We rent out handling cells to injection moulding shops, run them ourselves and pay for their repairs. We need a six-axis collaborative robot arm, with a gripper, to lift open bins and trays out and set them down.

1. Volume 1,000 a year. Price aim: 9,000 euros each with gripper, without the control box.
2. Carries 10 kg at the tool flange at a reach of 1,400 mm, from shoulder axis to tool axis, and can hold it there.
3. Base and shoulder turn at 120°/s, the other joints at 180°/s. Every joint turns at least 140° each way.
4. Returns to a taught point within 0.3 mm.
5. Usual duty is 5 kg, gripper included, mostly within 1,000 mm. On that, gears last 8,000 running hours.
6. Bins weigh up to 4 kg, trays 50 mm deep up to 2 kg. Both are 240 to 250 mm wide inside. Their outsides are show faces and must not be touched. Air is at 6 bar.
7. At most 50 kg with gripper, so that two people can lift it.
8. Stands upright on our tables: four M8 bolts and two 8 mm dowels, all on a 170 mm circle. The foot stays within 210 mm.
9. Tool face to ISO 9409-1-50-4-M6, with an eight-pin M12 socket giving 24 V at 1.5 A.
10. The control box is a separate order. One cable brings 48 V power (20 A, 30 A in peaks), a second 48 V line of 2 A, and a data bus. Its stop circuit cuts both supplies.
11. When power fails, the arm holds its load. A fitter can then free any joint by hand.
12. Our fitter changes a failed drive with hand tools, without heat or a press.
13. IP54. People work beside it without a fence, so it must stop on contact. Setters teach it at the tool and see its state from any side.

The designer's answer:

## What 10 kg at 1,400 mm asks of each joint

The payload alone puts 10 × 9.81 × 1.4 = 137 N m on the shoulder. The arm's own mass about doubles that. I estimate 275 N m at the shoulder and 120 N m at the elbow, to be confirmed by weighing. At the first wrist joint the flange can stand √(114² + 106²) = 156 mm out, so the load gives 15 N m and the wrist itself about 4.

Continuous torque is the lower of the gear's limit for mean torque and motor torque × 100 × 0.75.

| Joint | Needs, N m | Continuous | Peak | Brake through gear |
|---|---|---|---|---|
| Base, shoulder | 275 (shoulder) | 281 | 433 | 420 |
| Elbow | 120 | 135 | 204 | 190 |
| Wrists | 19 | 31 | 54 | 50 |

The base carries no weight about its own axis, but the stretched arm tilts its output bearing by about 275 N m, and by 433 at the shoulder's peak. The bearing takes 500.

## Choices that the limits settle

| Question | Alternative | What it gives at the limit | Taken |
|---|---|---|---|
| Reduction | Two-stage planetary, 3 arcmin backlash | 1,400 × 0.00087 = 1.2 mm at the tool, against 0.3 | Strain wave gear, 100 to 1 |
| Elbow drive | The shoulder's drive again | 3.06 kg more at 0.7 m adds 21 N m: 296 against 281 | Three joint sizes |
| Forearm | In one plane with the upper arm | Bent 140°, the tubes overlap for (53.5 + 42 × cos 40°) / sin 40° = 133 mm from the elbow | Side by side |
| Large housing | Milled from solid | A 10 kg billet for each of two | Casting |
| Contact | Torque sensor in every joint | Six more bought units against the price aim | Motor current |

The upper arm is 700 mm long. Forearm and wrist together are 586 + 114 = 700 mm. Equal halves leave the smallest dead zone round the shoulder for a given elbow travel. The two tubes lie 139 mm apart, which leaves 139 − 57 − 42 = 40 mm between their walls as they pass.

## One drive, built three times

Housings are 146, 118 and 86 mm across. Inside, the order is the same everywhere: output flange, crossed roller bearing, gear, frameless motor, brake, encoders, drive board, cap. The drive is assembled on its gear, slides in through the housing's mouth and is screwed to a web.

The motors run at 120 / 6 × 100 = 2,000 rpm at base and shoulder, and at 3,000 rpm elsewhere. A hollow shaft leaves room for a cable tube, which turns with the output and carries its angle back to a 19-bit encoder. One step of that encoder is 2π × 1,400 / 524,288 = 0.017 mm at full reach.

Full payload stretched level is a pose, not a duty. Moving there at full speed, the shoulder gear lasts 10,000 × (178 / 275)³ = 2,700 hours. On the usual duty, at 1,000 mm with the upper arm level, its torque is about (275 − 137 − 51) + 51 × 300 / 700 + 49 = 158 N m, 51 being the forearm's own at the elbow. That gives 14,300 hours. The elbow sees up to 120 − 34 = 86 N m. It reaches 8,000 hours if its mean speed stays under about 150°/s.

## Limbs and how they are made

Peak shoulder torque stresses the upper arm's thinnest plain tube, 107 over 97 mm, by 433,000 / 39,000 = 11 MPa. The forearm, 84 over 77 mm, sees 204,000 / 17,100 = 12 MPa. Trebled at a hole's edge, that is 36 MPa against a fatigue strength of about 60 for A356-T6, so aluminium serves in the tubes and keeps the mass down. The T6 temper is still to be specified, and the bend, the housings and the screwed joints are to be worked out.

At 1,000 arms a year, gravity dies with sand cores suit the hollow limbs. The large housing's branch is 136 mm wide inside, behind a 112 mm opening, so a steel core could not be drawn out of it. The castings carry 1.2 mm of stock where they are machined.

| Pieces | Material | Process |
|---|---|---|
| Foot, housings, upper arm, elbow bend, forearm | Aluminium A356 | Gravity die cast, machined, painted |
| Output flanges | Steel C45 at base and shoulder, else 6061-T6 | Turned; nickel plated or hard anodised |
| Rotor shafts, lock rings | Steel C45 | Turned, milled; shafts also ground |
| Motor cases | 6061-T6 | Turned, milled |
| Cable tubes | Stainless steel 304 | Turned |
| Encoder plates | 5052-H32 | Laser cut, bored |
| Caps | PC-ABS | Injection moulded |
| Cap rings; harness holders | Silicone; foam | Die cut |
| Collar; light ring | EPDM; silicone | Moulded |
| Way plugs | Silicone | Cut from cord |
| Tool neck and flange, gripper adaptor, pegs | 6061-T6 | Turned, drilled, anodised; neck and pegs also milled |
| Gripper plates | 6061-T6 | Laser cut, drilled, all but the moving jaw also milled, anodised |
| Boards | FR4 | Etched, reflowed |

Gears, motors, brakes, encoders, bearings, seals, connectors and air cylinders are bought.

## Hidden screws that a fitter still reaches

Twelve screws join each output flange to the next link. They are driven from the cap end, through ways in the web and notches in the gear's flange; at the large joints the ways are 9.5 mm wide. If a dead joint stands with its screws out of line, two M3 screws turned into the brake's armature release it, and the link is turned until they line up. A freed shoulder or elbow lets the arm drop, so a screw prop with a padded fork belongs to the fitter's tools and carries the arm before the M3 screws go in or any link screws come out. Plug-in tubes let it stand on table or floor. Under the centre of mass of all that the joint carries, or farther out, it bears no more than arm and load, (41 + 10) × 9.81 = 500 N, and it is rated for 1,000 N. Before the link comes off, it is set right under that centre. A second person steadies the arm, and the link is turned in short steps: after each, the M3 screws come out, the brake closes and the prop is set anew. These screws pass through holes in board and plate, so only the cap comes off.

The forearm's four M6 root screws are reached through four ways in the back of the bend, which rubber plugs close. They stand in pairs on the two sides that the elbow's torque loads. Lock rings hold both encoder rings and both hubs, so a drive comes apart without heat.

## Wires through turning joints

Power pair, second 48 V line and bus run inside, from board to board. They twist only in each cable tube, between a clamp in the output flange and ties on the board, so no twist reaches a plug. The tube's bore follows from the plug that must pass: in the wrists 8.1 × 4.8 mm over its latch, a diagonal of 9.4 in a bore of 10.

The second line alone feeds brakes and gate drivers. A turning motor therefore cannot hold a brake open after a stop.

## A grip that leaves the outside clean

The gripper spreads inside the bin. Two twin-rod cylinders push three pegs away from a fixed jaw with rubber pads. The span grows from 236 to 256 mm. At 6 bar they push with 180 N, so 4 kg needs a mean friction of 39 / (2 × 180) = 0.11 at rest, plus 0.02 for each degree of the walls' draft. A tray meets only the lowest peg and takes the lower cylinder alone: 2 kg on 90 N, the same figure.

## Assembly

Each joint is built on the bench and closed by its output flange. The arm then grows upward from the foot, and each lead is threaded before its board goes on. Upper arm and forearm receive their end joints first, with a 600 mm driver down the tube. Tool neck, board, light ring and flange come next, then the gripper and its hoses.

## Check against the brief

- **Volume and price:** not costed; the 9,000 euros stay open until castings and bought units are quoted. Castings, housings used twice, one drive layout, contact sensing by current and laser-cut gripper plates serve the aim.
- **10 kg at 1,400 mm:** to be tested; the estimate is 275 against 281 N m. The margin is 2%; if weighing uses it up, the arm must lose mass or the shoulder take a larger gear. With the wrist cocked so that the flange stands 700 + 586 + 156 = 1,442 mm out, it shrinks to under 1%. The controller therefore derates a load whose centre lies d mm beyond the flange: to 10 × 1,442 / (1,442 + d) kg for the shoulder or 1,000 × (31 − 4) / 9.81 / (156 + d) kg for the wrist, whichever is less. At 200 mm that is 7.7 kg.
- **Speeds:** each joint is rated for its 120 or 180°/s; to be tested under full load. Shoulder and elbow lifting full load together take about 1,270 W at their motors' shafts; the 30 A peak gives 1,440 W. If the motors' losses, still to be worked out, exceed the rest, the controller must slow one joint.
- **Travel:** met by the bare arm's joints, 160° at the elbow and 175° elsewhere against 140°. The wrists' wires take that twist within about 100 mm, so their life under it is to be tested. Over a wide tabletop the shoulder is missed: at about 100° from upright the elbow, 59 mm in radius, meets the table (180 + 700 × cos 100° = 58 mm). Is that enough on your tables, or should the arm stand on a riser of more than 700 × cos 40° + 59 − 180 = 415 mm? Missed with the gripper's hoses strapped on: they allow the cell's moves only. They need a free loop at each joint, its length worked out for 140° each way; loops can catch on bins, so elastic cord must draw them in, and whether that is enough is to be tested. Software sets the limits; there are no hard stops.
- **0.3 mm:** to be tested.
- **8,000 hours:** to be tested; the elbow decides, and its mean torque and speed over a cell's cycle must be worked out first.
- **Bins and trays:** width met, 236 to 256 mm against 240 to 250. Tray depth met: the lowest peg needs 34 of the 50 mm. Grip in motion is to be tested, as the pegs have no rubber. Losing air releases the part, so holding it then is missed: each cylinder needs a pilot-operated check valve at its pushing port, with a hand vent, as the pegs then stay pressed out with the air shut off. Room for it and its pilot line is still to be worked out; how long the trapped air grips is to be tested.
- **Mass:** met by estimate, 41 kg against 50.
- **Table and tool face:** met; four holes for M8 and two for 8 mm dowels on 170 mm, foot 190 mm against 210, tool flange to the standard with four M6 on 50 mm, eight-pin M12 socket 24 V at 1.5 A.
- **Control box:** met at 20 A, one socket in the foot. Its power pins bear 40 A but the plugs behind it 26, so how long a 30 A peak may last is to be worked out.
- **Power failure:** met by estimate at the joints; the brakes hold about 1.5 times the load or more and release by hand. The grip holds only while its air stays on, so we specify two-coil valves for the cell, which stay put without current: one moves both cylinders, the other shuts off the upper one's push for trays. Where the failure stops the compressor too, the grip is missed until the check valves are in.
- **Drive change:** met by layout, though the next link must come off first, which at base, shoulder and elbow takes the prop and a second person.
- **IP54 and stopping on contact:** to be tested. The pegs' 180 N is over the 140 N that ISO/TS 15066 allows on a hand, and motor current doesn't sense it: the gripper needs a guard or a gentler first push, not in the model yet.
- **Teaching and state:** state met, with eight lamps, one every 45° round the tool, behind a light ring. Two buttons at the tool serve teaching; guiding the arm by hand is to be tested.

The model that follows has no check valves, free hose loops, gripper guard or riser yet. We won't release the arm until the gripper keeps its air, the hoses allow 140° each way and stopping on contact has passed its test.

design.py (build123d, millimetres) builds the pieces and their assembly, and ends with product, the parts list, where each made piece names the folder of its shop programs. Its other words: bodies: what moves as one, the first standing still; joins: how the copies of a body hold; joints: a tree, each at 0 in the pose drawn; couples: gears, screws, belts and cables; cables: drawn only; order: each copy with the way it comes from, and how far; show: about six seconds of the product at work; stands: false if it is held, hung or bolted down; mounted: what a wall, door or bench holds; yearly: how many are made in a year; spec: the ratings, loads, sizes and flows of such a product; drives: what moves each axis; tools: tool points with their payload. Part 1 of 4:

FILE: design.py
"""Six-axis collaborative arm, 10 kg and 1,400 mm, with the gripper, hoses and straps of its cell."""

import math
from dataclasses import dataclass
from functools import cache

from build123d import *


# Axes
SHOULDER_HEIGHT = 180
UPPER_ARM = 700
FOREARM = 586
WRIST_OFFSET = 159  # from J1 to J5, along the shoulder's axis
WRIST_LENGTH = 114  # from J4 to J6, along J5
TOOL_LENGTH = 106  # from J5 to the flange's face
SHOULDER_ANGLE, ELBOW_ANGLE, WRIST_ANGLE, TOOL_ANGLE = 18, 112, -30, 30
RATIO = 100

# Screws: coarse pitch, clearance hole, head diameter (ISO 4762). All but the caps', and the lock rings too, are set with medium threadlocker, which also seals them.
PITCH = {2: 0.4, 2.5: 0.45, 3: 0.5, 4: 0.7, 5: 0.8, 6: 1, 8: 1.25}
CLEAR = {2: 2.4, 2.5: 2.9, 3: 3.4, 4: 4.5, 5: 5.5, 6: 6.6, 8: 9}
HEAD = {2: 3.8, 2.5: 4.5, 3: 5.5, 4: 7, 5: 8.5, 6: 10, 8: 13}

# Fits
LEAD = 0.5  # lead-in chamfers and broken edges
PLAY, WIDE_PLAY = 0.04, 0.1  # comes off each pilot's diameter; the wide one on couplings over 80 mm
FLAT_PLAY = 0.2  # across a shaft's flats; its round neck centres the hub, and the lock ring clamps it
TIGHT = 0.02  # the journals are this much over their bearings' bore (m5)
SLIDE = 0.02  # seats into which a bearing slides are this much over its outside
NIP = 0.03  # a clamped bearing stands this far out of its pocket
BOND = 0.05  # room for retaining compound, on the diameter
PRESS = 0.02  # dowel holes are this much under or over size
SEAM = 0.5  # running gap between a housing and the next link
STOCK = 1.2  # left on castings for machining
MARK_D, MARK_BITE, MARK_DEPTH = 3, 0.8, 5  # zero marks: a short slot on each side of a joint's seam

# What all joints share
RING_SCREWS = 12
BEARING_WIDTH, TUBE_BEARING_WIDTH, BEARING_SHOULDER = 7, 4, 1.5
SPRING_HEIGHT, SPRING_SHEET, SPRING_WAVES = 0.7, 0.4, 4  # preloads the front bearing; the clamped rear bearing takes the gear's thrust both ways
LOCK_PITCH, LOCK_T, LOCK_WALL, LOCK_SLOT, LOCK_SLOT_DEPTH = 0.5, 2, 2, 2.5, 0.8  # lock rings, turned with a tube key
RELIEF, RELIEF_DEPTH, RELIEF_BACK = 1.1, 0.35, 0.2  # their threads run out under the clamped piece
SHAFT_SEAL_WIDTH, SEAL_LEAD, SEAL_GRIP, LIP_SQUEEZE = 4, 1.2, 0.3, 0.15
SEAL_CORD, SEAL_SQUEEZE, GROOVE_START, GROOVE_WIDTH = 2, 0.25, 2.5, 2.5  # the joint seal is a stock O-ring, captive in a groove of the housing's mouth
BOSS_WALL, ROTOR_OVERHANG, WINDING_GAP = 2, 1, 1.5  # the front bearing's boss reaches in under the end windings, which leaves room for a long cup
CASE_FLOOR, CASE_PILOT, LEAD_NOTCH, NOTCH_CORNER = 8.5, 2, 8, 3.2
CASE_M, CASE_THREAD, CASE_SCREW_ANGLE = 3, 10, 20
EDGE = 0.3  # small lead-ins
BRAKE_EAR, BRAKE_DISC, ARMATURE, RELEASE_M, RELEASE_WAY = 3, 3, 2.3, 3, 6
POST_M, POST_STUD, POST_ANGLE, SHORT_POST = 3, 6, 45, 8
PLATE_T, PLATE_MARGIN, PLATE_DOWEL, PLATE_DOWEL_DEPTH, PLATE_DOWEL_ANGLE = 3, 3.1, 4, 7, 70
ENCODER_WIDTH, RING_GAP, RING_HUB, HEAD_GAP = 4, 1, 0.4, 0.3
HEAD_DEPTH, HEAD_WIDTH, MOTOR_HEAD, OUTPUT_HEAD, HEAD_SCREWS, HEAD_DOWELS, HEAD_DOWEL = 7, 18, 7, 4.5, 13, 5.4, (2.5, 8)
BOARD_T, BOARD_HOLE, POWER_HOLE, GAP_PAD_SQUEEZE, BRIDGE_SHIFT = 1.6, 3.2, 1.8, 0.5, 1.5  # bridge and pad lie to one side, clear of a release way
TIE_W, TIE_T, TIE_SPAN, TIE_HOLE, TIE_TO_PLUG = 2.5, 1, 6.8, 3, 2.5
WIRE_GAP, WIRE_GRIP, BUSH_SQUEEZE, BUSH_LIP, CLAMP_LENGTH = 0.15, 0.2, 1.025, 1, 6  # a clamp's slots are narrower than its wires by the grip
# Where the leads rise to the board, all but the motor's between the lines of the link screws, and where those from the cable tube are plugged in
POWER_SIDE, BUS_SIDE, ENCODER_SIDE, MOTOR_SIDE, BRAKE_SIDE, TUBE_POWER_SIDE, TUBE_BUS_SIDE = 15, -15, 105, 180, 285, 75, 255
CAP_WALL, CAP_TOP, CAP_LIP, CAP_RIM, CAP_BEVEL, CAP_DRAFT, CAP_SCREW_ANGLE = 3.6, 3, 1.5, 2.2, 7, 1, 45
CAP_WELL = {2.5: 5.5, 3: 6.5}  # for the screws' heads, DIN 974


def circle(diameter, count, first=0):
    """Places on a bolt circle."""
    return [(diameter / 2 * math.cos(a), diameter / 2 * math.sin(a)) for a in (math.radians(first + 360 * k / count) for k in range(count))]


def turned(places, angle):
    """Places, turned about the origin."""
    c, s = circle(2, 1, angle)[0]
    return [(x * c - y * s, x * s + y * c) for x, y in places]


@dataclass(frozen=True)
class Plug:
    """A wire-to-board plug latched in its socket, with the sizes of stock pairs of its rating. Its x runs from where the wires enter."""

    length: float
    width: float
    height: float
    nose: float  # how far the plug stands out of the socket
    poles: int
    pitch: float
    amps: float
    wire: float  # over the insulation
    grams: float

    poles_y = property(lambda p: [((p.poles - 1) / 2 - k) * p.pitch for k in range(p.poles)])
    pins = property(lambda p: [(p.length - 3, y) for y in p.poles_y])
    bend = property(lambda p: 3.2 * p.wire)


PLUGS = {"Harness plug": Plug(24, 13.5, 8.6, 10, 2, 5.7, 26, 2.6, 6), "Thin harness plug": Plug(17.6, 9.7, 5.6, 7.7, 2, 3, 10, 2, 1.6),
         "Motor plug": Plug(23, 18, 8.6, 10, 3, 5.7, 26, 2.3, 8), "Thin motor plug": Plug(17.3, 12.7, 5.6, 7.4, 3, 3, 10, 1.7, 2.2),
         "Bus plug": Plug(7.5, 7.4, 3.7, 2, 4, 1.5, 3, 1.6, 0.4), "Encoder plug": Plug(7, 12, 6.5, 2, 8, 2.4, 2, 1.6, 1), "Brake plug": Plug(7, 7, 6.5, 2, 2, 2.5, 3, 1.3, 0.6)}
UPRIGHT_PLUGS = {"Tool socket plug": Plug(8.5, 10, 5.5, 3, 8, 2, 3, 1.2, 0.8), "Button plug": Plug(8, 6, 4.5, 2.5, 2, 2, 2, 1.2, 0.3)}  # pushed straight down onto their board
TIES = {"Harness tie": "Harness plug", "Thin harness tie": "Thin harness plug", "Bus tie": "Bus plug"}


def row_offset(kind, power):
    """In a clamp the four wires lie in a row along y: the middle of the pair of this kind, beside a power pair of that kind."""
    return -PLUGS[power].wire - WIRE_GAP if kind == "Bus plug" else PLUGS["Bus plug"].wire + WIRE_GAP


@dataclass(frozen=True)
class Coupling:
    """The face by which one link is screwed to the next: a pilot bore, a ring of threads and a dowel."""

    pilot: float
    spigot: float
    pcd: float
    m: float
    count: int
    thick: float

    spigot_d = property(lambda c: c.pilot - (WIDE_PLAY if c.pilot > 80 else PLAY))

    def screws(self, phase=0):
        return circle(self.pcd, self.count, phase)

    def dowel(self, phase=0):
        return circle(self.pcd, 1, phase + 180 / self.count)


@dataclass(frozen=True)
class Size:
    """One size of joint. Its z runs from the next link's face to the cap, its x toward the side branch."""

    name: str
    d: float  # housing and cap
    wall: float
    cap: float  # height with its red ring
    cap_ring: float  # width of the red ring as seen
    ring_sheet: float  # and before it is squeezed
    cap_m: float
    link: Coupling
    mouth: float  # bore in which the output flange turns
    flange: float  # output flange's thickness
    output: float  # gear: output ring's diameter
    output_pcd: float
    output_m: float
    output_count: int
    gear_m: float  # screws through the gear's flange
    seat: float  # gear: where its flange lies on the web
    gear_flange: float
    body: float  # gear and motor case: diameter
    gear_end: float
    spline: float  # pitch circle of the teeth
    cup: float  # flexspline's length: half the pitch circle, as in the long-cup series whose ratings the gears have
    cam: float  # wave generator's width
    stator: float  # motor: outer diameter, stack, end windings, bare rim, air gap diameter, rotor bore
    stack: float
    winding: float
    rim: float
    air_gap: float
    rotor_bore: float
    shrink: float  # the case is this much under the stator, and still grips it 70 K warmer
    slots: int
    poles: int
    journal: float  # shaft bearings: bore and outside
    bearing: float
    tube: float  # cable tube's bearing: bore and outside
    tube_bearing: float
    post_pcd: float
    case_pcd: float
    brake: float
    brake_height: float
    encoder: float
    plate_dowel: float  # length
    board: float
    branch_plug: str  # power, toward the side branch and toward the cable tube
    tube_plug: str
    motor_plug: str
    motor_mouth: float  # radius at which the motor's leads enter it

    m = property(lambda j: j.link.m)
    recess = property(lambda j: 1.5 if j.m < 4 else 2)
    face = property(lambda j: j.flange - j.recess)  # the gear's output face
    web = property(lambda j: 2 * j.m + 1)
    access = property(lambda j: HEAD[j.m] + (0.7 if j.m < 4 else 1))  # lets a link screw pass
    land = property(lambda j: j.mouth - 1)  # output flange's rim, on which the joint seal runs; the gear's flange is as wide
    groove = property(lambda j: j.land + 2 * (SEAL_CORD - SEAL_SQUEEZE))
    gear_split = property(lambda j: j.seat - j.gear_flange)
    ring_split = property(lambda j: j.seat - j.gear_flange / 2)  # the output bearing's flange lies on the gear's
    cup_start = property(lambda j: math.floor(j.output_thread + 1))  # sunk into the output ring
    cam_end = property(lambda j: j.cup_start + j.cup)
    cam_start = property(lambda j: j.cam_end - j.cam)
    front_bearing = property(lambda j: j.cam_end + 3)
    stack_start = property(lambda j: j.gear_end + 3 + j.winding)
    stack_end = property(lambda j: j.stack_start + j.stack)
    rotor_end = property(lambda j: j.stack_end + ROTOR_OVERHANG)
    floor = property(lambda j: j.stack_end + j.winding + WINDING_GAP)
    case_end = property(lambda j: j.floor + CASE_FLOOR)
    rear_bearing = property(lambda j: j.case_end - BEARING_WIDTH + NIP)
    long_post = property(lambda j: j.brake_height + ENCODER_WIDTH + LOCK_T + 2 * RING_GAP)
    plate = property(lambda j: j.case_end + j.long_post)
    plate_d = property(lambda j: j.post_pcd + 2 * PLATE_MARGIN)
    dowel_foot = property(lambda j: j.case_end - PLATE_DOWEL_DEPTH)
    motor_ring = property(lambda j: j.case_end + j.brake_height + RING_GAP / 2)
    output_ring = property(lambda j: j.plate + PLATE_T + RING_GAP)
    output_thread = property(lambda j: j.face + 2 * j.output_m - 2)
    tube_body = property(lambda j: j.tube + 1)
    tube_bore = property(lambda j: j.tube - 2)
    tube_start = property(lambda j: 2 - j.link.spigot)
    tube_shoulder = property(lambda j: j.output_ring - RING_HUB - TUBE_BEARING_WIDTH)
    tube_end = property(lambda j: j.output_ring + ENCODER_WIDTH + LOCK_T + LEAD)
    board_z = property(lambda j: j.plate + PLATE_T + SHORT_POST)
    neck = property(lambda j: j.journal - 1)  # shaft ends that carry the flats
    nose = property(lambda j: j.tube_body + (3 if j.m < 4 else 4))  # on which the shaft seal's lip runs
    lock = property(lambda j: j.nose + 1)  # thread of the shaft's lock rings
    ring_seat = property(lambda j: j.nose + 1.5)
    flats = property(lambda j: j.nose + 2)
    hub = property(lambda j: j.journal + 3.8)  # of the wave generator and the brake, which bear on the bearings' inner rings
    shaft_seal = property(lambda j: j.nose + 8)
    seal_boss = property(lambda j: j.shaft_seal + 2 * BOSS_WALL)
    shaft_bore = property(lambda j: j.tube_body + 1)
    shaft_start = property(lambda j: j.gear_split - SHAFT_SEAL_WIDTH - 1.5)
    shaft_end = property(lambda j: j.motor_ring + ENCODER_WIDTH + LOCK_T + LEAD)
    head_radius = property(lambda j: j.encoder / 2 + HEAD_GAP + HEAD_DEPTH / 2)
    bend = property(lambda j: PLUGS[j.branch_plug].bend)
    riser = property(lambda j: j.board / 2 + 3.5)  # radius at which the leads pass the board
    outer_tie = property(lambda j: j.riser - j.bend - 0.5)  # radii at which they are tied to the board
    inner_tie = property(lambda j: j.tube / 2 + 3.5)
    inner_mouth = property(lambda j: j.inner_tie + TIE_TO_PLUG)
    pad_start = property(lambda j: j.motor_mouth - PLUGS[j.motor_plug].pins[0][0] + 3)  # the bridge lies under the board, outside the motor plug's pins
    cap_pilot = property(lambda j: j.d - 2 * CAP_RIM)
    link_screws = property(lambda j: j.link.screws())
    gear_screws = property(lambda j: circle(j.link.pcd, RING_SCREWS, 180 / RING_SCREWS))
    output_screws = property(lambda j: circle(j.output_pcd, j.output_count))
    case_screws = property(lambda j: circle(j.case_pcd, 4, CASE_SCREW_ANGLE))
    posts = property(lambda j: circle(j.post_pcd, 4, POST_ANGLE))
    plate_dowels = property(lambda j: circle(j.brake + PLATE_DOWEL + 2, 2, PLATE_DOWEL_ANGLE))
    release_screws = property(lambda j: circle((j.encoder + j.brake) / 2, 2, POST_ANGLE))
    head_screws = property(lambda j: turned([(j.head_radius, side * HEAD_SCREWS / 2) for side in (-1, 1)], ENCODER_SIDE))
    head_dowels = property(lambda j: turned([(j.head_radius, side * HEAD_DOWELS / 2) for side in (-1, 1)], ENCODER_SIDE))
    tie_holes = property(lambda j: [turned([(radius, y * TIE_SPAN / 2) for y in (-1, 1)], side) for _, side, radius in ties(j)])
    cap_screws = property(lambda j: circle(j.d - 2 * j.cap_m - 5.4, 4, CAP_SCREW_ANGLE))
    cap_thread = property(lambda j: 3 * j.cap_m - 1)
    cap_grip = property(lambda j: CAP_LIP + j.cap_ring + 1.5)


LARGE = Size("Large", d=146, wall=4.5, cap=17, cap_ring=2.5, ring_sheet=3, cap_m=3, link=Coupling(112, 4, 126, 5, RING_SCREWS, 12), mouth=138, flange=11,
             output=97, output_pcd=72, output_m=8, output_count=12, gear_m=6, seat=34, gear_flange=8, body=114, gear_end=67, spline=81, cup=41, cam=14,
             stator=100, stack=25, winding=6, rim=2.5, air_gap=75, rotor_bore=62, shrink=0.1, slots=24, poles=28,
             journal=30, bearing=42, tube=20, tube_bearing=27, post_pcd=107, case_pcd=107, brake=90, brake_height=22, encoder=49, plate_dowel=40,
             board=116, branch_plug="Harness plug", tube_plug="Harness plug", motor_plug="Motor plug", motor_mouth=46)
MEDIUM = Size("Elbow", d=118, wall=4, cap=14, cap_ring=2.5, ring_sheet=3, cap_m=3, link=Coupling(88, 4, 101, 4, RING_SCREWS, 10), mouth=111, flange=9,
              output=76, output_pcd=57, output_m=6, output_count=12, gear_m=4, seat=27, gear_flange=7, body=90, gear_end=52, spline=63.5, cup=32, cam=11,
              stator=76, stack=22, winding=4, rim=2, air_gap=56, rotor_bore=44, shrink=0.08, slots=18, poles=20,
              journal=25, bearing=37, tube=15, tube_bearing=21, post_pcd=80, case_pcd=83, brake=71, brake_height=16, encoder=39, plate_dowel=35,
              board=92, branch_plug="Harness plug", tube_plug="Thin harness plug", motor_plug="Motor plug", motor_mouth=37.5)
SMALL = Size("Wrist", d=86, wall=3.5, cap=15, cap_ring=1.6, ring_sheet=2, cap_m=2.5, link=Coupling(62, 3, 72, 3, RING_SCREWS, 8), mouth=80, flange=7,
             output=52, output_pcd=40, output_m=4, output_count=8, gear_m=3, seat=20, gear_flange=5, body=64, gear_end=40, spline=43, cup=23, cam=8,
             stator=50, stack=14, winding=4, rim=1.6, air_gap=35, rotor_bore=26, shrink=0.06, slots=18, poles=20,
             journal=20, bearing=32, tube=12, tube_bearing=18, post_pcd=57, case_pcd=57, brake=48, brake_height=14, encoder=29, plate_dowel=32,
             board=66, branch_plug="Thin harness plug", tube_plug="Thin harness plug", motor_plug="Thin motor plug", motor_mouth=29)

ARM_TOP = Coupling(68, 4, 84, 5, 8, 10)  # screwed from inside the upper arm
FOREARM_ROOT = Coupling(52, 3, 64, 6, 4, 11)  # screwed through four ways in the back of the bend
FOREARM_END = Coupling(50, 3, 63, 4, 8, 9)  # screwed from inside the forearm


@dataclass(frozen=True)
class Housing:
    """A T housing: the barrel holds a drive, the branch carries the neighbouring link."""

    size: Size
    length: float  # to the cap's ring
    centre: float  # height of the branch's axis
    branch: float  # diameter
    reach: float  # from the barrel's axis to the branch's face
    blend: float  # how far the blend runs along the barrel, from the branch's axis
    coupling: Coupling
    phase: float = 0

    face = property(lambda h: Plane((h.reach, 0, h.centre), (0, 0, 1), (1, 0, 0)))


LARGE_HOUSING = Housing(LARGE, 165, 84, 145, 86, 79.5, LARGE.link, -SHOULDER_ANGLE)
ELBOW_HOUSING = Housing(MEDIUM, 130, 68, 114, 70, 61, ARM_TOP)
WRIST_REACH, WRIST_BLEND = 56, 49.5
FIRST_WRIST_HOUSING = Housing(SMALL, 123, 72, 84, WRIST_REACH, WRIST_BLEND, FOREARM_END)
WRIST_HOUSING = Housing(SMALL, 109, WRIST_LENGTH - WRIST_REACH, 85, WRIST_REACH, WRIST_BLEND, SMALL.link)
BOSS_LENGTH = 12  # of the four bosses for the cap's screws

# Foot
FOOT_D, FOOT_RIM, FOOT_DRAFT = 190, 16, 1.5
SOLE_CAP_D, SOLE_CAP_T, SOLE_BORE_DEPTH = 140, 15, 16  # a standard end cap closes the sole
FOOT_HEIGHT = SHOULDER_HEIGHT - LARGE_HOUSING.centre
FOOT_PCD, FOOT_PAD, FOOT_POCKET, FOOT_DOWEL, FOOT_DOWEL_DEPTH = 170, 13, 18, 8, 10
FOOT_BOLTS, FOOT_DOWELS = circle(FOOT_PCD, 4, 45), circle(FOOT_PCD, 2, 90)
INLET_FACE, INLET_HEIGHT, INLET_FLAT, INLET_SPOT, INLET_M, INLET_PITCH = 77, 36, 38, 28, 20, 1.5

# Upper arm and its collar
ARM_LENGTH = UPPER_ARM - LARGE_HOUSING.reach - ELBOW_HOUSING.reach
ARM_ROOT_D, ARM_TOP_D, ARM_WALL, ARM_FLARE = 114, 107, 5, 24
ARM_FLANGE_D, ARM_FLANGE, ARM_TOP_BORE = 144, 11, 58
PAD_Z, PAD_SIDE, PAD_L, PAD_W, PAD_CORNER, PAD_RISE, PAD_FLANK = (127, 397), 270, 70, 22, 4, 2.5, 5.5  # cast pads for hose clips, on the arm's back
PAD_M, PAD_THREAD, PAD_HOLES = 4, 4, [(x, 0) for x in (-15, 0, 15)]  # blind, with a floor under the drill's point that keeps the arm sealed
COLLAR_D, COLLAR_START, COLLAR_KNEE, COLLAR_END, COLLAR_WALL, COLLAR_GRIP = 148, 3, 19, 34, 2.4, 1.2

# Elbow bend and forearm
ARM_PLANE = LARGE_HOUSING.reach + LARGE_HOUSING.centre
FOREARM_PLANE = WRIST_OFFSET - WRIST_HOUSING.reach - FIRST_WRIST_HOUSING.centre
BEND_DROP = ARM_PLANE - ELBOW_HOUSING.centre - FOREARM_PLANE
BEND_D, BEND_LENGTH, BEND_WALL = 117, 85, 4.5
BEND_PHASE = ELBOW_ANGLE - 180
FOREARM_D, FOREARM_WALL, FOREARM_END_BORE = 84, 3.5, 40
# Control points (x, z) of the bend's inner and outer outline, a little over length at both ends
BEND_THROAT = [(BEND_D / 2, 3), (BEND_D / 2, -8), (BEND_D / 2 + 3, FOREARM_D / 2 - BEND_DROP + 4), *[(x, FOREARM_D / 2 - BEND_DROP) for x in (75, BEND_LENGTH + 3)]]
BEND_BACK = [(-BEND_D / 2, 3), (-BEND_D / 2, -64), (-38, -FOREARM_D / 2 - BEND_DROP + 3), *[(x, -FOREARM_D / 2 - BEND_DROP) for x in (35, BEND_LENGTH + 3)]]
FOREARM_LENGTH = FOREARM - BEND_LENGTH - FIRST_WRIST_HOUSING.reach
BEND_FLANGE, BEND_BORE, BEND_SEAT, BEND_SEAT_DEPTH = 10, 46, 74.4, 3  # inner flange, under the heads of the forearm's root screws
ROOT_SCREW_ANGLE, ROOT_DOWEL, ROOT_DOWEL_ANGLE = 22.5, (3, 10), 22.5  # the screws lie in pairs on the two sides that the elbow's torque loads
ROOT_SCREWS = [place for side in (-1, 1) for place in circle(FOREARM_ROOT.pcd, 2, 90 + side * ROOT_SCREW_ANGLE)]
ROOT_DOWEL_AT, END_SCREW_WAY = circle(FOREARM_ROOT.pcd, 1, ROOT_DOWEL_ANGLE), 7.5  # the wrist's screws and their driver pass between the root screws
ROOT_WAY, WAY_SEAT, WAY_PLUG_D = 10.6, 12.5, 13  # each root screw passes its way on a straight driver; a plug of white rubber cord closes it flush


@dataclass(frozen=True)
class WayPlug:
    """A plug in the bend's back, cut to the slant of the skin."""

    floor: float  # x of the ledge on which it stops
    length: float  # at its middle
    slant: float
    turn: float  # of the slant, from the bend's middle plane

    way_end = property(lambda p: p.floor + p.length + 1)  # where the way under it is through the wall


SHORT_PLUG, LONG_PLUG = WayPlug(-32, 6.4, 40, 51), WayPlug(-2.5, 13.5, 60, 36)

# Foam discs that keep the harness off the walls of the long tubes
HOLDER_T, HOLDER_SQUEEZE, ARM_HOLDER_D, ARM_HOLDERS = 8, 2, 105, (130, 380)
ARM_HOLDER_HOLE, FOREARM_HOLDER_HOLE = 5, 4  # they grip bundles of 5.9 and 4.7
FOREARM_HOLDERS = FOREARM_ROOT.spigot + LEAD, FOREARM_LENGTH + FOREARM_END.spigot - HOLDER_T - LEAD

# Tool end; z is negative toward the flange, whose face is ISO 9409-1-50-4-M6
TOOL_FACE = WRIST_HOUSING.centre - TOOL_LENGTH
NECK_BAND, NECK_D, NECK_END, NECK_BORE, NECK_ROOM, NECK_SHELF = -7, 76, -17.5, 48, 61, -9
LIGHT_D, LIGHT_END, LIGHT_SQUEEZE, LIGHT_WINDOW, LAMPS = 82, -14, 1, 6, 8
TOOL_D, TOOL_SHOULDER, TOOL_ROOM, TOOL_FLOOR = 81, -41, 58, -34
ISO_PILOT, ISO_RECESS, ISO_DEPTH, ISO_PCD, ISO_M, ISO_THREAD, ISO_PIN = 63, 31.5, 6, 50, 6, 8, 6
ISO_SCREWS, ISO_PIN_AT = circle(ISO_PCD, 4, 45), circle(ISO_PCD, 1)
TOOL_PCD, TOOL_SCREW_SEAT, TOOL_SCREW_BORE = 68, -35, 6
TOOL_SCREWS = circle(TOOL_PCD, LAMPS, 180 / LAMPS)
TOOL_DOWEL, TOOL_DOWEL_AT = (3, 8), circle(TOOL_PCD, 1, 102)  # clocks the flange to the neck
TOOL_BOARD_D, TOOL_BOARD_HOLE, TOOL_BOARD_SCREWS, TOOL_MOUTH, TOOL_POWER_MOUTH = 60, 12, circle(54, 4, 180 / LAMPS), 11, 7.6
PORT_Z, PORT_FACE, PORT_SPOT, PORT_M, PORT_PITCH, PORT_LENGTH = -25, 38.5, 14, 12, 1, 16
BUTTON_ANGLES, TOOL_SOCKET_ANGLE, TOOL_HARNESS_ANGLE, TOOL_BUS_ANGLE = (180, 270), 0, 45, 165
TOOL_ROW_ANGLE = TOOL_HARNESS_ANGLE + 180
# The leads of socket and buttons each lie in a service loop round the flange's room, so that they are plugged with the flange held aside
LOOP_BEND, LOOP_PITCH, LOOP_END = 5.7, 2.2, 6
LOOP_SIDES = [PORT_FACE - PORT_LENGTH - LOOP_BEND - k * LOOP_PITCH for k in range(4)]


# Gripper: z = 0 is the tool flange's face. Three pegs are pushed out, away from the fixed jaw, and hold a moulding from inside.
# Cylinders, the pegs' lands and the jaw's pads lie in one plane. It holds by friction, up to 4 kg; a moulding that only the lowest peg enters
# takes the lower cylinder alone, and up to 2 kg.
ADAPTOR_T, ADAPTOR_PILOT, ADAPTOR_BORE, ADAPTOR_PIN = 12, 4, 20, 24
BEAM_T, BEAM_W, BEAM_FRONT, BEAM_REAR, BEAM_CORNER = 12, 25, -105, 75, 6
BEAM_UNDER = -ADAPTOR_T - BEAM_T
STEP, STEP_PLAY = 2, 0.05  # the rail's tongue sits in a cross groove of the beam, and the beam's in one of the fixed jaw
TONGUE, TONGUE_LENGTH = 10, STEP + 0.5  # milled on both sides; its end is the seat, and its shoulders stay clear
RAIL_X, RAIL_T, RAIL_W, RAIL_TAB, RAIL_SCREWS, RAIL_THREAD = -58, 12, 22, 28, (-6, 6), 12
CYLINDER_L, CYLINDER_W, CYLINDER_H, CYLINDER_Y, CYLINDER_Z = 62, 17, 41, 27, (-55, -153)
CYLINDER_SCREWS, CYLINDER_RODS, CYLINDER_PORTS, CYLINDER_THREAD, PORT_DEPTH = (-9, 9), (-10, 10), (-12, -42), 9, 5.5
ROD_D, ROD_L, YOKE_T, YOKE_GAP, STROKE = 6, 40, 6, 1, 20
JAW_X = RAIL_X - CYLINDER_L - YOKE_GAP - YOKE_T
JAW_T, JAW_Y, JAW_W, JAW_SCREWS, WEB_CORNER = 6, 44, 16, (-16, 16), 5
PEG_D, PEG_L, PEG_FLAT, PEG_Z, PEG_SCREWS, PEG_THREAD = 14, 45, 6, (-50, -83, -148), (-4, 4), 6
PEG_LAND_D, PEG_LAND_END = 15, 2 * (CYLINDER_Y - JAW_Y) + PEG_L / 2
FIXED_JAW_W, FIXED_JAW_T, FIXED_JAW_TOP, FIXED_JAW_END, FIXED_JAW_SLOT = 22, 12, -8, -174, (9, -40, -150)
FIXED_JAW_M, FIXED_JAW_SCREWS = 5, [(y, BEAM_UNDER + BEAM_T / 2) for y in (-5.5, 5.5)]
JAW_TAB, JAW_PAD, JAW_PAD_T = 18, 16, 2  # a rubber pad opposite each cylinder
FITTING_HEIGHT, ELBOW_HEIGHT, ELBOW_REACH, FITTING_THREAD = 19, 13, 21, 4

# Hoses and straps
HOSE, STRAP_W, STRAP_T = 6, 25, 1.6
BUNDLE = [(-6.1, 0), (0, 0), (3.05, 5.3), (6.1, 0)]  # each hose's place, sideways and outward
ARM_STRAP, FOREARM_STRAPS, WRIST_STRAP = 388, (35, 273), 5
ARM_HOSE_ANGLE, FOREARM_HOSE_ANGLE, WRIST_HOSE_ANGLE = -75, 78, 154

UP = (Align.CENTER, Align.CENTER, Align.MIN)
DOWN = (Align.CENTER, Align.CENTER, Align.MAX)
DOWNWARD = Plane((0, 0, 0), (1, 0, 0), (0, 0, -1))
AXIS = [(0, 0)]


def slope(degrees):
    return math.tan(math.radians(degrees))


def chamfered(corners):
    """Corners (r, z) of a half section; (r, z, c) is broken by c."""
    points = []
    for k, corner in enumerate(corners):
        if len(corner) == 2:
            points.append(corner)
            continue
        for other in (corners[k - 1], corners[(k + 1) % len(corners)]):
            part = corner[2] / math.dist(corner[:2], other[:2])
            points.append(tuple(a + (b - a) * part for a, b in zip(corner[:2], other)))
    return points


def half_section(corners):
    """The sketch of a half section, to revolve about Z."""
    with BuildSketch(Plane.XZ) as sketch:
        with BuildLine():
            Polyline(*chamfered(corners), close=True)
        make_face()
    return sketch.sketch


def band(inside, outside, z0, z1, edge=0):
    """The half section of a plain ring."""
    return half_section([(d / 2, z, edge) if edge else (d / 2, z) for d, z in ((inside, z0), (outside, z0), (outside, z1), (inside, z1))])


def holes(places, d, z0, z1, plane=Plane.XY):
    """Cuts round holes from z0 to z1 of the plane."""
    with Locations(*[plane.location * Pos(x, y, min(z0, z1)) for x, y in places]):
        Cylinder(d / 2, abs(z1 - z0), align=UP, mode=Mode.SUBTRACT)


def blind_threads(places, m, z0, z1, plane=Plane.XY):
    """Cuts threads from z0 to z1, drilled two pitches deeper."""
    holes(places, m, z0, z1, plane)
    holes(places, m - PITCH[m], z1, z1 + math.copysign(2 * PITCH[m], z1 - z0), plane)


def coupling_face(c, plane, phase):
    """Cuts a coupling's pilot bore, threads and dowel hole under the plane."""
    holes(AXIS, c.pilot, 0, -c.thick - 1, plane)
    with Locations(plane.location):
        Cone(c.pilot / 2, c.pilot / 2 + LEAD, LEAD, align=DOWN, mode=Mode.SUBTRACT)
    blind_threads(c.screws(phase), c.m, 0, -c.thick - 2 * PITCH[c.m], plane)
    holes(c.dowel(phase), c.m + PRESS, 0, -c.thick - 0.5, plane)


def break_rim(d, plane):
    """Breaks the outer edge of a round face that lies in the plane, with the metal under it."""
    r = d / 2 - EDGE
    revolve(plane.location * half_section([(r - 1, 1), (r + 1.5, 1), (r + 1.5, -1.5)]), Axis(plane.origin, plane.z_dir), mode=Mode.SUBTRACT)


def mark_place(d, angle):
    return circle(d + MARK_D - 2 * MARK_BITE, 1, angle)


def zero_mark(d, angle, plane):
    """Cuts a nick into the rim of a face."""
    holes(mark_place(d, angle), MARK_D, 0, -MARK_DEPTH, plane)


def radial(angle, radius, z):
    """A plane that looks outward from the axis."""
    return Plane(Rot(0, 0, angle) * Pos(radius, 0, z) * Rot(0, 90, 0))


# Housings


def tee(radius, branch, z0, z1, centre, blend, neck, reach):
    """A barrel along Z with a branch along X. The blend is lofted from a saddle on the barrel to the branch's round neck."""
    wrap, rows = (math.asin(branch / radius) + math.pi / 2) / 2, []
    for c, s in circle(2, 40):
        foot = Vector(radius * math.cos(wrap * s), radius * math.sin(wrap * s), centre + blend * c)
        knee = Vector((radius - branch * s * math.sin(wrap * s)) / math.cos(wrap * s), branch * s, centre + branch * c)
        rows.append((foot, knee, Vector(neck, knee.Y, knee.Z)))
    rings = [Wire([Edge.make_spline([a * (1 - t) ** 2 + b * 2 * t * (1 - t) + c * t * t for a, b, c in rows], periodic=True, parameters=list(range(41)))]) for t in (k / 8 for k in range(9))]
    flow = Shell.make_loft(rings).face()
    saddle, rim = flow.edges().filter_by(lambda edge: edge.is_closed).sort_by(Axis.X)
    barrel = Solid.make_cylinder(radius, z1 - z0, Plane((0, 0, z0), (-1, 0, 0), (0, 0, 1))).faces()
    side = barrel.filter_by(GeomType.CYLINDER)[0].make_holes([Wire([saddle])])
    stub = Solid.extrude(Face(Wire([rim])), (reach - neck, 0, 0)).faces().sort_by(Axis.X)[1:]
    return Solid(Shell([side, flow, *barrel.filter_by(GeomType.PLANE), *stub]))


def housing_skin(h, extra=0):
    return tee(h.size.d / 2, h.branch / 2, SEAM - extra, h.length + extra, h.centre, h.blend, h.reach - 1.5, h.reach + extra)


def housing_room(h, extra=1):
    """The hollow as cast, with the web for the gear and the bosses for the cap."""
    j, inside = h.size, h.size.d / 2 - h.size.wall
    with BuildPart() as room:
        with Locations((0, 0, j.gear_split)):
            Cylinder(j.body / 2 - STOCK, j.gear_flange + 2 * j.web, align=UP)
        for radius, z, keep in ((inside, j.seat + j.web, Keep.TOP), (j.mouth / 2 - STOCK, j.seat - STOCK, Keep.BOTTOM)):  # behind the web, and before it
            add(tee(radius, radius - (j.d - h.branch) / 2, -extra, h.length + extra, h.centre, h.blend, h.reach - 1.5, h.reach).split(Plane.XY.offset(z), keep))
        split(bisect_by=h.face.offset(-h.coupling.thick), keep=Keep.BOTTOM)
        with Locations(h.face.offset(-h.coupling.thick - 2.2).location):
            Cylinder(h.coupling.pilot / 2 - STOCK, h.coupling.thick + 2.2 + extra, align=UP)
        boss = j.cap_m + 3.4
        with Locations((0, 0, h.length - BOSS_LENGTH)), PolarLocations(inside + 0.5, 4, CAP_SCREW_ANGLE):
            Cylinder(boss, BOSS_LENGTH + extra, align=UP, mode=Mode.SUBTRACT)
            Cone(0.2, boss, boss, align=DOWN, mode=Mode.SUBTRACT)
    return room.part


def housing(h):
    j = h.size
    with BuildPart() as part:
        add(housing_skin(h))
        add(housing_room(h), mode=Mode.SUBTRACT)
        revolve(half_section([(0, 0), (j.mouth / 2 + SEAM + EDGE, 0), (j.mouth / 2, SEAM + EDGE),
                         (j.mouth / 2, j.seat), (j.body / 2, j.seat, LEAD), (j.body / 2, j.seat + j.web + 1), (0, j.seat + j.web + 1)]), Axis.Z, mode=Mode.SUBTRACT)
        holes(AXIS, j.groove, GROOVE_START, GROOVE_START + GROOVE_WIDTH)
        holes(j.gear_screws, j.gear_m, j.seat, j.seat + j.web)
        holes(j.link_screws, j.access, j.seat, j.seat + j.web)
        holes(AXIS, j.cap_pilot, h.length - CAP_LIP, h.length)
        blind_threads(j.cap_screws, j.cap_m, h.length - CAP_LIP, h.length - CAP_LIP - j.cap_thread)
        coupling_face(h.coupling, h.face, h.phase)
        break_rim(j.d, Plane.XY.offset(h.length))
        for d, face in ((h.branch, h.face), (j.d, DOWNWARD.offset(-SEAM))):
            break_rim(d, face)
            zero_mark(d, 180, face)
    return part.part


def make_large_housing():
    return housing(LARGE_HOUSING)


def make_elbow_housing():
    return housing(ELBOW_HOUSING)


def make_first_wrist_housing():
    return housing(FIRST_WRIST_HOUSING)


def make_wrist_housing():
    return housing(WRIST_HOUSING)


# Foot


def foot_recess(width, back, z0, z1, corner):
    """A drafted recess in the foot's flank, open toward +X."""
    outlines = []
    for z in (z0, z1):
        grown = (z - FOOT_PAD) * slope(FOOT_DRAFT)
        with BuildSketch(Plane.XY.offset(z)) as outline:
            with Locations((back - grown, 0)):
                RectangleRounded(70, width + 2 * grown, corner + grown, align=(Align.MIN, Align.CENTER))
        outlines.append(outline.sketch.wire())
    return Solid.make_loft(outlines)


def foot_skin(extra=0):
    rim = FOOT_D / 2 - FOOT_RIM * slope(2)
    with BuildPart() as skin:
        revolve(half_section([(0, -extra), (FOOT_D / 2 + extra * slope(2), -extra), (rim, FOOT_RIM), (LARGE.d / 2 - extra * 0.27, FOOT_HEIGHT + extra), (0, FOOT_HEIGHT + extra)]), Axis.Z)
        with PolarLocations(0, 4, 45):
            add(foot_recess(FOOT_POCKET, (FOOT_PCD - FOOT_POCKET) / 2 + 1, FOOT_PAD, FOOT_HEIGHT + 5, FOOT_POCKET / 2 - 1), mode=Mode.SUBTRACT)
        add(foot_recess(INLET_FLAT, INLET_FACE + 2.2, FOOT_PAD, FOOT_HEIGHT + 5, 4), mode=Mode.SUBTRACT)
    return skin.part


def foot_room(extra=1):
    """The hollow as cast."""
    under, bore, mouth = FOOT_HEIGHT - LARGE.link.thick, LARGE.link.pilot / 2 - STOCK, SOLE_CAP_D / 2 - STOCK
    with BuildPart() as room:
        revolve(half_section([(0, -extra), (mouth + extra * slope(1.2), -extra), (mouth - under * slope(1.2), under, 1), (bore, under),
                              (bore - (LARGE.link.thick + extra) * slope(2), FOOT_HEIGHT + extra), (0, FOOT_HEIGHT + extra)]), Axis.Z)
    return room.part


def make_foot():
    with BuildPart() as foot:
        add(foot_skin())
        add(foot_room(), mode=Mode.SUBTRACT)
        coupling_face(LARGE.link, Plane.XY.offset(FOOT_HEIGHT), 0)
        break_rim(LARGE.d, Plane.XY.offset(FOOT_HEIGHT))
        break_rim(FOOT_D, DOWNWARD)
        zero_mark(LARGE.d, 0, Plane.XY.offset(FOOT_HEIGHT))
        holes(AXIS, SOLE_CAP_D, 0, SOLE_BORE_DEPTH)
        Cone(SOLE_CAP_D / 2 + 2 * LEAD, SOLE_CAP_D / 2, 2 * LEAD, align=UP, mode=Mode.SUBTRACT)
        holes(FOOT_BOLTS, CLEAR[8], 0, FOOT_PAD)
        holes(FOOT_DOWELS, FOOT_DOWEL, 0, FOOT_DOWEL_DEPTH)
        holes(AXIS, INLET_SPOT, 0, 5, radial(0, INLET_FACE, INLET_HEIGHT))
        holes(AXIS, INLET_M, 0, -12, radial(0, INLET_FACE, INLET_HEIGHT))
    return foot.part


# Upper arm, collar, elbow bend and forearm

ARM_INSIDE = ARM_TOP_D / 2 - ARM_WALL
ARM_SECTION = [
    (ARM_ROOT_D / 2 - ARM_WALL, -LARGE.link.spigot), (LARGE.link.spigot_d / 2, -LARGE.link.spigot, LEAD), (LARGE.link.spigot_d / 2, 0),
    (ARM_FLANGE_D / 2, 0, LEAD), (ARM_FLANGE_D / 2, ARM_FLANGE, LEAD), (ARM_ROOT_D / 2, ARM_FLANGE, 1.2), (ARM_TOP_D / 2, ARM_LENGTH - ARM_FLARE),
    (ELBOW_HOUSING.branch / 2, ARM_LENGTH, LEAD), (ARM_TOP.spigot_d / 2, ARM_LENGTH), (ARM_TOP.spigot_d / 2, ARM_LENGTH + ARM_TOP.spigot, LEAD),
    (ARM_TOP_BORE / 2, ARM_LENGTH + ARM_TOP.spigot), (ARM_TOP_BORE / 2, ARM_LENGTH - ARM_TOP.thick), (ARM_INSIDE, ARM_LENGTH - ARM_TOP.thick, 2)]


def arm_d(z):
    return ARM_ROOT_D + (ARM_TOP_D - ARM_ROOT_D) * (z - ARM_FLANGE) / (ARM_LENGTH - ARM_FLARE - ARM_FLANGE)


PAD_FACES = [radial(PAD_SIDE, round(arm_d(z) / 2 + PAD_RISE, 1), z) for z in PAD_Z]


def arm_pads():
    """Their flanks run into the tube's wall at 45 degrees."""
    with BuildPart() as pads:
        for face in PAD_FACES:
            with BuildSketch(face.offset(-PAD_FLANK)):
                RectangleRounded(PAD_L + 2 * PAD_FLANK, PAD_W + 2 * PAD_FLANK, PAD_CORNER + PAD_FLANK)
            extrude(amount=PAD_FLANK, taper=45)
    return pads.part


def make_upper_arm():
    with BuildPart() as arm:
        revolve(half_section(ARM_SECTION), Axis.Z)
        add(arm_pads())
        for face in PAD_FACES:
            blind_threads(PAD_HOLES, PAD_M, 0, -PAD_THREAD, face)
        holes(LARGE.link.screws(LARGE_HOUSING.phase), CLEAR[LARGE.m], 0, ARM_FLANGE)
        holes(LARGE.link.dowel(LARGE_HOUSING.phase), LARGE.m - PRESS, 0, ARM_FLANGE)
        holes(ARM_TOP.screws(), CLEAR[ARM_TOP.m], ARM_LENGTH - ARM_TOP.thick, ARM_LENGTH)
        holes([(x, -y) for x, y in ARM_TOP.dowel()], ARM_TOP.m - PRESS, ARM_LENGTH - ARM_TOP.thick, ARM_LENGTH)
    return arm.part


COLLAR_BORE = ARM_ROOT_D - 2 * COLLAR_GRIP
COLLAR_SECTION = [
    (ARM_FLANGE_D / 2 - COLLAR_GRIP, COLLAR_START), (COLLAR_D / 2, COLLAR_START, LEAD), (COLLAR_D / 2 - 0.2, COLLAR_KNEE), (ARM_ROOT_D / 2 + 1.2, COLLAR_END),
    (COLLAR_BORE / 2, COLLAR_END), (COLLAR_BORE / 2, COLLAR_END - COLLAR_WALL), (ARM_FLANGE_D / 2 - COLLAR_GRIP, COLLAR_KNEE - 1.2)]


def make_collar():
    """As moulded: it is stretched over the arm and its flange."""
    with BuildPart() as collar:
        revolve(half_section(COLLAR_SECTION), Axis.Z)
    return collar.part


def bezier(controls, t):
    n = len(controls) - 1
    return sum((Vector(x, 0, z) * math.comb(n, k) * t**k * (1 - t) ** (n - k) for k, (x, z) in enumerate(controls)), Vector())


def bend_body(wall):
    """The elbow's quarter turn: round sections between its inner and its outer outline."""
    chords = [(bezier(BEND_THROAT, k / 8), bezier(BEND_BACK, k / 8)) for k in range(9)]
    return Solid.make_loft([Wire.make_circle((a - b).length / 2 - wall, Plane((a + b) / 2, b - a, (a - b).cross(Vector(0, -1, 0)))) for a, b in chords])


BEND_END = Plane((BEND_LENGTH, 0, -BEND_DROP), (0, 0, 1), (1, 0, 0))


def bend_room(extra=1):
    """The hollow as cast."""
    with BuildPart() as room:
        add(bend_body(BEND_WALL))
        split(bisect_by=BEND_END.offset(-BEND_FLANGE - STOCK), keep=Keep.BOTTOM)
        fillet(room.faces().filter_by(GeomType.PLANE).sort_by(Axis.X)[-1].edges(), 1.5)
        split(bisect_by=Plane.XY.offset(-MEDIUM.link.thick), keep=Keep.BOTTOM)
        with Locations((0, 0, -MEDIUM.link.thick - 1)):
            Cylinder(MEDIUM.link.pilot / 2 - STOCK, MEDIUM.link.thick + 1 + extra, align=UP)
        with Locations(BEND_END.offset(-BEND_FLANGE - 2).location):
            Cylinder(BEND_BORE / 2, BEND_FLANGE + 2 + FOREARM_ROOT.spigot + extra, align=UP)
    return room.part


def root_ways(plug):
    """Places, on the bend's end, of the two ways that take this plug: the short one those nearer the elbow's face."""
    return [(x, y) for x, y in ROOT_SCREWS if (x > 0) == (plug is SHORT_PLUG)]


def make_elbow_bend():
    with BuildPart() as bend:
        add(bend_body(0))
        split(bisect_by=Plane.XY, keep=Keep.BOTTOM)
        split(bisect_by=BEND_END, keep=Keep.BOTTOM)
        spigot, length = FOREARM_ROOT.spigot_d / 2, FOREARM_ROOT.spigot
        revolve(BEND_END.location * half_section([(0, -1), (spigot, -1), (spigot, length, LEAD), (0, length)]), Axis(BEND_END.origin, BEND_END.z_dir))
        add(bend_room(), mode=Mode.SUBTRACT)
        holes(AXIS, BEND_SEAT, -BEND_FLANGE - BEND_SEAT_DEPTH, -BEND_FLANGE, BEND_END)
        holes(ROOT_SCREWS, CLEAR[FOREARM_ROOT.m], -BEND_FLANGE, 0, BEND_END)
        for plug in (SHORT_PLUG, LONG_PLUG):
            holes(root_ways(plug), WAY_SEAT, -BEND_LENGTH - BEND_D, plug.floor - BEND_LENGTH, BEND_END)
            holes(root_ways(plug), ROOT_WAY, plug.floor - BEND_LENGTH, plug.way_end - BEND_LENGTH, BEND_END)
        holes(turned(ROOT_DOWEL_AT, 180), ROOT_DOWEL[0] + PRESS, -ROOT_DOWEL[1] / 2 - 0.5, 0, BEND_END)
        coupling_face(MEDIUM.link, Plane.XY, BEND_PHASE)
        break_rim(BEND_D, Plane.XY)
        break_rim(FOREARM_D, BEND_END)
        zero_mark(BEND_D, 0, Plane.XY)
    return bend.part


def way_plug(plug):
    """As cut from the cord: its seat squeezes it."""
    with BuildPart() as cord:
        Cylinder(WAY_PLUG_D / 2, 3 * plug.length, align=UP)
        split(bisect_by=Plane((0, 0, plug.length), z_dir=(-slope(plug.slant), 0, 1)), keep=Keep.BOTTOM)
    return cord.part


def make_short_way_plug():
    return way_plug(SHORT_PLUG)


def make_long_way_plug():
    return way_plug(LONG_PLUG)


FOREARM_INSIDE = FOREARM_D / 2 - FOREARM_WALL
FOREARM_SECTION = [
    (FOREARM_ROOT.pilot / 2, 0, LEAD), (FOREARM_D / 2, 0, LEAD), (FOREARM_D / 2, FOREARM_LENGTH, LEAD), (FOREARM_END.spigot_d / 2, FOREARM_LENGTH),
    (FOREARM_END.spigot_d / 2, FOREARM_LENGTH + FOREARM_END.spigot, LEAD), (FOREARM_END_BORE / 2, FOREARM_LENGTH + FOREARM_END.spigot),
    (FOREARM_END_BORE / 2, FOREARM_LENGTH - FOREARM_END.thick), (FOREARM_INSIDE, FOREARM_LENGTH - FOREARM_END.thick, 2),
    (FOREARM_INSIDE, FOREARM_ROOT.thick, 2), (FOREARM_ROOT.pilot / 2, FOREARM_ROOT.thick)]


def make_forearm():
    with BuildPart() as arm:
        revolve(half_section(FOREARM_SECTION), Axis.Z)
        holes(ROOT_SCREWS, FOREARM_ROOT.m, 0, FOREARM_ROOT.thick)
        holes(ROOT_DOWEL_AT, ROOT_DOWEL[0] - PRESS, 0, FOREARM_ROOT.thick)
        holes(FOREARM_END.screws(), END_SCREW_WAY, 0, FOREARM_ROOT.thick)
        holes(FOREARM_END.screws(), CLEAR[FOREARM_END.m], FOREARM_LENGTH - FOREARM_END.thick, FOREARM_LENGTH)
        holes([(x, -y) for x, y in FOREARM_END.dowel()], FOREARM_END.m - PRESS, FOREARM_LENGTH - FOREARM_END.thick, FOREARM_LENGTH)
    return arm.part

def holder(d, hole):
    """As cut: the tube squeezes it. A knife cut from rim to hole lets the wires in; the cut is left out"""
    with BuildPart() as disc:
        revolve(band(hole, d, 0, HOLDER_T), Axis.Z)
    return disc.part


HOLDERS = {"Arm holder": (ARM_HOLDER_D, ARM_HOLDER_HOLE), "Forearm root holder": (FOREARM_ROOT.pilot + HOLDER_SQUEEZE, FOREARM_HOLDER_HOLE),
           "Forearm end holder": (FOREARM_END_BORE + HOLDER_SQUEEZE, FOREARM_HOLDER_HOLE)}


def make_arm_holder():
    return holder(*HOLDERS["Arm holder"])


def make_forearm_root_holder():
    return holder(*HOLDERS["Forearm root holder"])


def make_forearm_end_holder():
    return holder(*HOLDERS["Forearm end holder"])


# Made pieces of a joint


def flange_section(j):
    """The rim enters the joint seal on a lead-in of 20 degrees."""
    rim, pilot, seat = j.land / 2, j.link.spigot_d / 2, (j.tube_body + BOND) / 2
    return [(j.tube_bore / 2, -j.link.spigot, EDGE), (pilot, -j.link.spigot, LEAD), (pilot, 0), (rim, 0, LEAD), (rim, j.flange - SEAL_LEAD), (rim - SEAL_LEAD * slope(20), j.flange),
            (j.output / 2, j.flange, LEAD), (j.output / 2, j.face), (seat, j.face, LEAD), (seat, j.tube_start), (j.tube_bore / 2, j.tube_start)]


def output_flange(j):
    with BuildPart() as flange:
        revolve(half_section(flange_section(j)), Axis.Z)
        holes(j.link_screws, CLEAR[j.m], 0, j.flange)
        holes(j.output_screws, CLEAR[j.output_m], -j.link.spigot, j.face)
        holes(j.link.dowel(), j.m - PRESS, 0, j.flange)
    return flange.part


def tube_relief(j):
    """Root diameter, and where the relief behind the lock ring's thread begins and ends."""
    z = j.output_ring + ENCODER_WIDTH - RELIEF_BACK
    return j.tube - 2 * RELIEF_DEPTH, z - RELIEF, z


def tube_section(j):
    """The lock ring clamps the output encoder's ring and the bearing against the shoulder."""
    bore, body, journal, (root, z0, z1) = j.tube_bore / 2, j.tube_body / 2, (j.tube - SLIDE / 2) / 2, tube_relief(j)
    return [(bore, j.tube_start), (body, j.tube_start, EDGE), (body, j.tube_shoulder), (journal, j.tube_shoulder), (journal, z0), (root / 2, z0), (root / 2, z1), (journal, z1),
            (journal, j.tube_end, EDGE), (bore, j.tube_end)]


def cable_tube(j):
    with BuildPart() as tube:
        revolve(half_section(tube_section(j)), Axis.Z)
    return tube.part


def case_section(j):
    """The stator is shrunk in; the brake's counter plate clamps the rear bearing against its shoulder."""
    pilot, bore, room, outside = (j.stator + BOND) / 2, (j.stator - j.shrink) / 2, (j.stator - j.rim) / 2, j.body / 2 - 0.2
    pocket, shoulder = (j.bearing + SLIDE) / 2, j.bearing / 2 - BEARING_SHOULDER
    return [(pilot, j.gear_end, LEAD), (outside, j.gear_end, LEAD), (outside, j.case_end, LEAD), (pocket, j.case_end, EDGE), (pocket, j.rear_bearing), (shoulder, j.rear_bearing),
            (shoulder, j.floor), (room, j.floor), (room, j.stack_end), (bore, j.stack_end), (bore, j.stack_start), (pilot, j.stack_start - 1)]


def lead_notch(j):
    """Inner radius and floor of the notch by which the motor's leads leave the case."""
    return j.air_gap / 2 + 1, j.stack_end + j.winding


def motor_case(j):
    with BuildPart() as case:
        revolve(half_section(case_section(j)), Axis.Z)
        holes(j.case_screws, CLEAR[CASE_M], j.gear_end, j.case_end)
        blind_threads(j.posts, POST_M, j.case_end, j.case_end - POST_STUD - 1)
        holes(j.plate_dowels, PLATE_DOWEL - PRESS, j.dowel_foot, j.case_end)
        with BuildSketch(Plane.XY.offset(lead_notch(j)[1])):
            with Locations((-lead_notch(j)[0], 0)):
                RectangleRounded(j.body / 2, LEAD_NOTCH, NOTCH_CORNER, align=(Align.MAX, Align.CENTER))
        extrude(amount=CASE_FLOOR + 3, mode=Mode.SUBTRACT)
    return case.part


def shaft_reliefs(j):
    """Root diameter, and where the relief behind each lock ring's thread begins and ends."""
    front, rear = j.cam_start + RELIEF_BACK, j.motor_ring + ENCODER_WIDTH - RELIEF_BACK
    return [(j.lock - 2 * RELIEF_DEPTH, z, z + RELIEF) for z in (front, rear - RELIEF)]


def shaft_journals(j):
    """They end just inside their bearings, so that the hubs clamp the inner rings."""
    return (j.front_bearing + EDGE, j.front_bearing + BEARING_WIDTH), (j.rear_bearing, j.case_end - EDGE)


def shaft_section(j):
    """From the gear's end: the seal's land, thread, neck, journal, the rotor's seat and its shoulder, journal, neck, the encoder's seat, thread."""
    journal, shoulder, seat, neck, ring = (j.journal + TIGHT) / 2, j.journal / 2 + 1.7, (j.rotor_bore - 0.03) / 2, (j.neck - PLAY) / 2, (j.ring_seat - SLIDE) / 2
    (root, front0, front1), (_, rear0, rear1) = shaft_reliefs(j)
    (first, collar), (second, last) = shaft_journals(j)
    nose, lock, thread, ring_start = j.nose / 2, j.lock / 2, j.cam_start - LOCK_T, j.motor_ring - EDGE
    return [(j.shaft_bore / 2, j.shaft_start), (nose, j.shaft_start, LEAD), (nose, thread - LEAD), (lock, thread), (lock, front0), (root / 2, front0), (root / 2, front1),
            (neck, front1, LEAD), (neck, first), (journal, first, EDGE), (journal, collar), (shoulder, collar), (shoulder, collar + 1),
            (seat, collar + 1, LEAD), (seat, j.rotor_end), (seat + 1.5, j.rotor_end), (seat + 1.5, j.rotor_end + 2), (shoulder, j.rotor_end + 2), (shoulder, second),
            (journal, second), (journal, last, EDGE), (neck, last), (neck, ring_start), (ring, ring_start), (ring, rear0), (root / 2, rear0), (root / 2, rear1), (lock, rear1),
            (lock, j.shaft_end, EDGE), (j.shaft_bore / 2, j.shaft_end)]


def cut_flats(across, z0, z1):
    with Locations((0, 0, z0)), PolarLocations(across / 2, 2, 90):
        Box(3, across, z1 - z0, align=(Align.MIN, Align.CENTER, Align.MIN), mode=Mode.SUBTRACT)


def rotor_shaft(j):
    (first, _), (_, last) = shaft_journals(j)
    with BuildPart() as shaft:
        revolve(half_section(shaft_section(j)), Axis.Z)
        cut_flats(j.flats - FLAT_PLAY, j.cam_start, first)  # for the wave generator
        cut_flats(j.flats - FLAT_PLAY, last, j.motor_ring)  # for the brake's hub
    return shaft.part


def lock_section(m):
    return [(m / 2, 0), (m / 2 + LOCK_WALL, 0), (m / 2 + LOCK_WALL, LOCK_T, EDGE), (m / 2, LOCK_T)]


def lock_ring(m):
    with BuildPart() as ring:
        revolve(half_section(lock_section(m)), Axis.Z)
        with Locations((0, 0, LOCK_T)):
            Box(2 * m, LOCK_SLOT, LOCK_SLOT_DEPTH, align=DOWN, mode=Mode.SUBTRACT)
    return ring.part


def plate_outline(j):
    """With a way to each of the brake's release threads."""
    with BuildSketch() as outline:
        Circle(j.plate_d / 2)
        with Locations(*j.release_screws):
            Circle(RELEASE_WAY / 2, mode=Mode.SUBTRACT)
    return outline.sketch


def encoder_plate(j):
    """Two dowels centre it on the motor case; the tube's bearing and the read heads' dowels are bored in the same set-up as their holes."""
    with BuildPart() as plate:
        extrude(plate_outline(j), amount=PLATE_T)
        holes(AXIS, j.tube_bearing + SLIDE, 0, PLATE_T)
        holes(j.plate_dowels, PLATE_DOWEL + PRESS, 0, PLATE_T)
        holes(j.head_dowels, HEAD_DOWEL[0] - PRESS, 0, PLATE_T)
        holes(j.posts, CLEAR[POST_M], 0, PLATE_T)
        holes(j.head_screws, CLEAR[2], 0, PLATE_T)
    return plate.part


def outer_mouth(j, kind):
    """The radius at which leads that rise past the board's rim enter their plug; those of the harness first pass a tie."""
    return j.outer_tie - TIE_TO_PLUG * (kind in TIES.values())


def sockets(j):
    """The plugs that lie on a drive board: their kind, and their place as seen from above."""
    inner = lambda kind, side: (kind, Rot(0, 0, side) * Pos(j.inner_mouth, 0))
    outer = lambda kind, side, mouth=None: (kind, Rot(0, 0, side) * Pos(mouth or outer_mouth(j, kind), 0) * Rot(0, 0, 180))
    return [outer(j.branch_plug, POWER_SIDE), inner(j.tube_plug, TUBE_POWER_SIDE), outer("Bus plug", BUS_SIDE), inner("Bus plug", TUBE_BUS_SIDE),
            outer("Encoder plug", ENCODER_SIDE), outer("Brake plug", BRAKE_SIDE), outer(j.motor_plug, MOTOR_SIDE, j.motor_mouth)]


def ties(j):
    """Each pair of the harness is tied to the board just before its plug: the plug's kind, the side and the radius."""
    return [(j.branch_plug, POWER_SIDE, j.outer_tie), (j.tube_plug, TUBE_POWER_SIDE, j.inner_tie), ("Bus plug", BUS_SIDE, j.outer_tie), ("Bus plug", TUBE_BUS_SIDE, j.inner_tie)]


def drive_board(j):
    with BuildPart() as board:
        revolve(band(j.tube + 2, j.board, 0, BOARD_T), Axis.Z)
        holes(j.posts, BOARD_HOLE, 0, BOARD_T)
        holes([place for pair in j.tie_holes for place in pair], TIE_HOLE, 0, BOARD_T)
        holes(j.release_screws, RELEASE_WAY, 0, BOARD_T)
        for kind, at in sockets(j):
            if kind in ("Harness plug", "Motor plug"):
                holes(PLUGS[kind].pins, POWER_HOLE, 0, BOARD_T, Plane(at))
    return board.part


def cap_skin(j):
    """z = 0 is the housing's rim; the lip below it centres the cap and limits the ring's squeeze."""
    lip, edge = j.cap_pilot / 2 - 0.15, j.d / 2 - (j.cap - j.cap_ring) * slope(CAP_DRAFT)
    with BuildPart() as skin:
        revolve(half_section([(0, -CAP_LIP), (lip - 0.08, -CAP_LIP), (lip, j.cap_ring), (j.d / 2, j.cap_ring), (edge, j.cap - 1.2), (edge - CAP_BEVEL, j.cap), (0, j.cap)]), Axis.Z)
        fillet(skin.edges().filter_by(GeomType.CIRCLE).filter_by(lambda e: abs(e.radius - edge) < 1e-3), 1.2)
    return skin.part


def cap_room(j):
    wall, height, boss = j.d / 2 - CAP_WALL, j.cap - CAP_TOP + CAP_LIP, HEAD[j.cap_m] / 2 + 2
    with BuildPart() as room:
        revolve(half_section([(0, -CAP_LIP), (wall, -CAP_LIP), (wall - height * slope(CAP_DRAFT), j.cap - CAP_TOP, 1.5), (0, j.cap - CAP_TOP)]), Axis.Z)
        with Locations(*[(x, y, -CAP_LIP) for x, y in j.cap_screws]):
            Cone(boss, boss + height * slope(CAP_DRAFT), height, align=UP, mode=Mode.SUBTRACT)
    return room.part
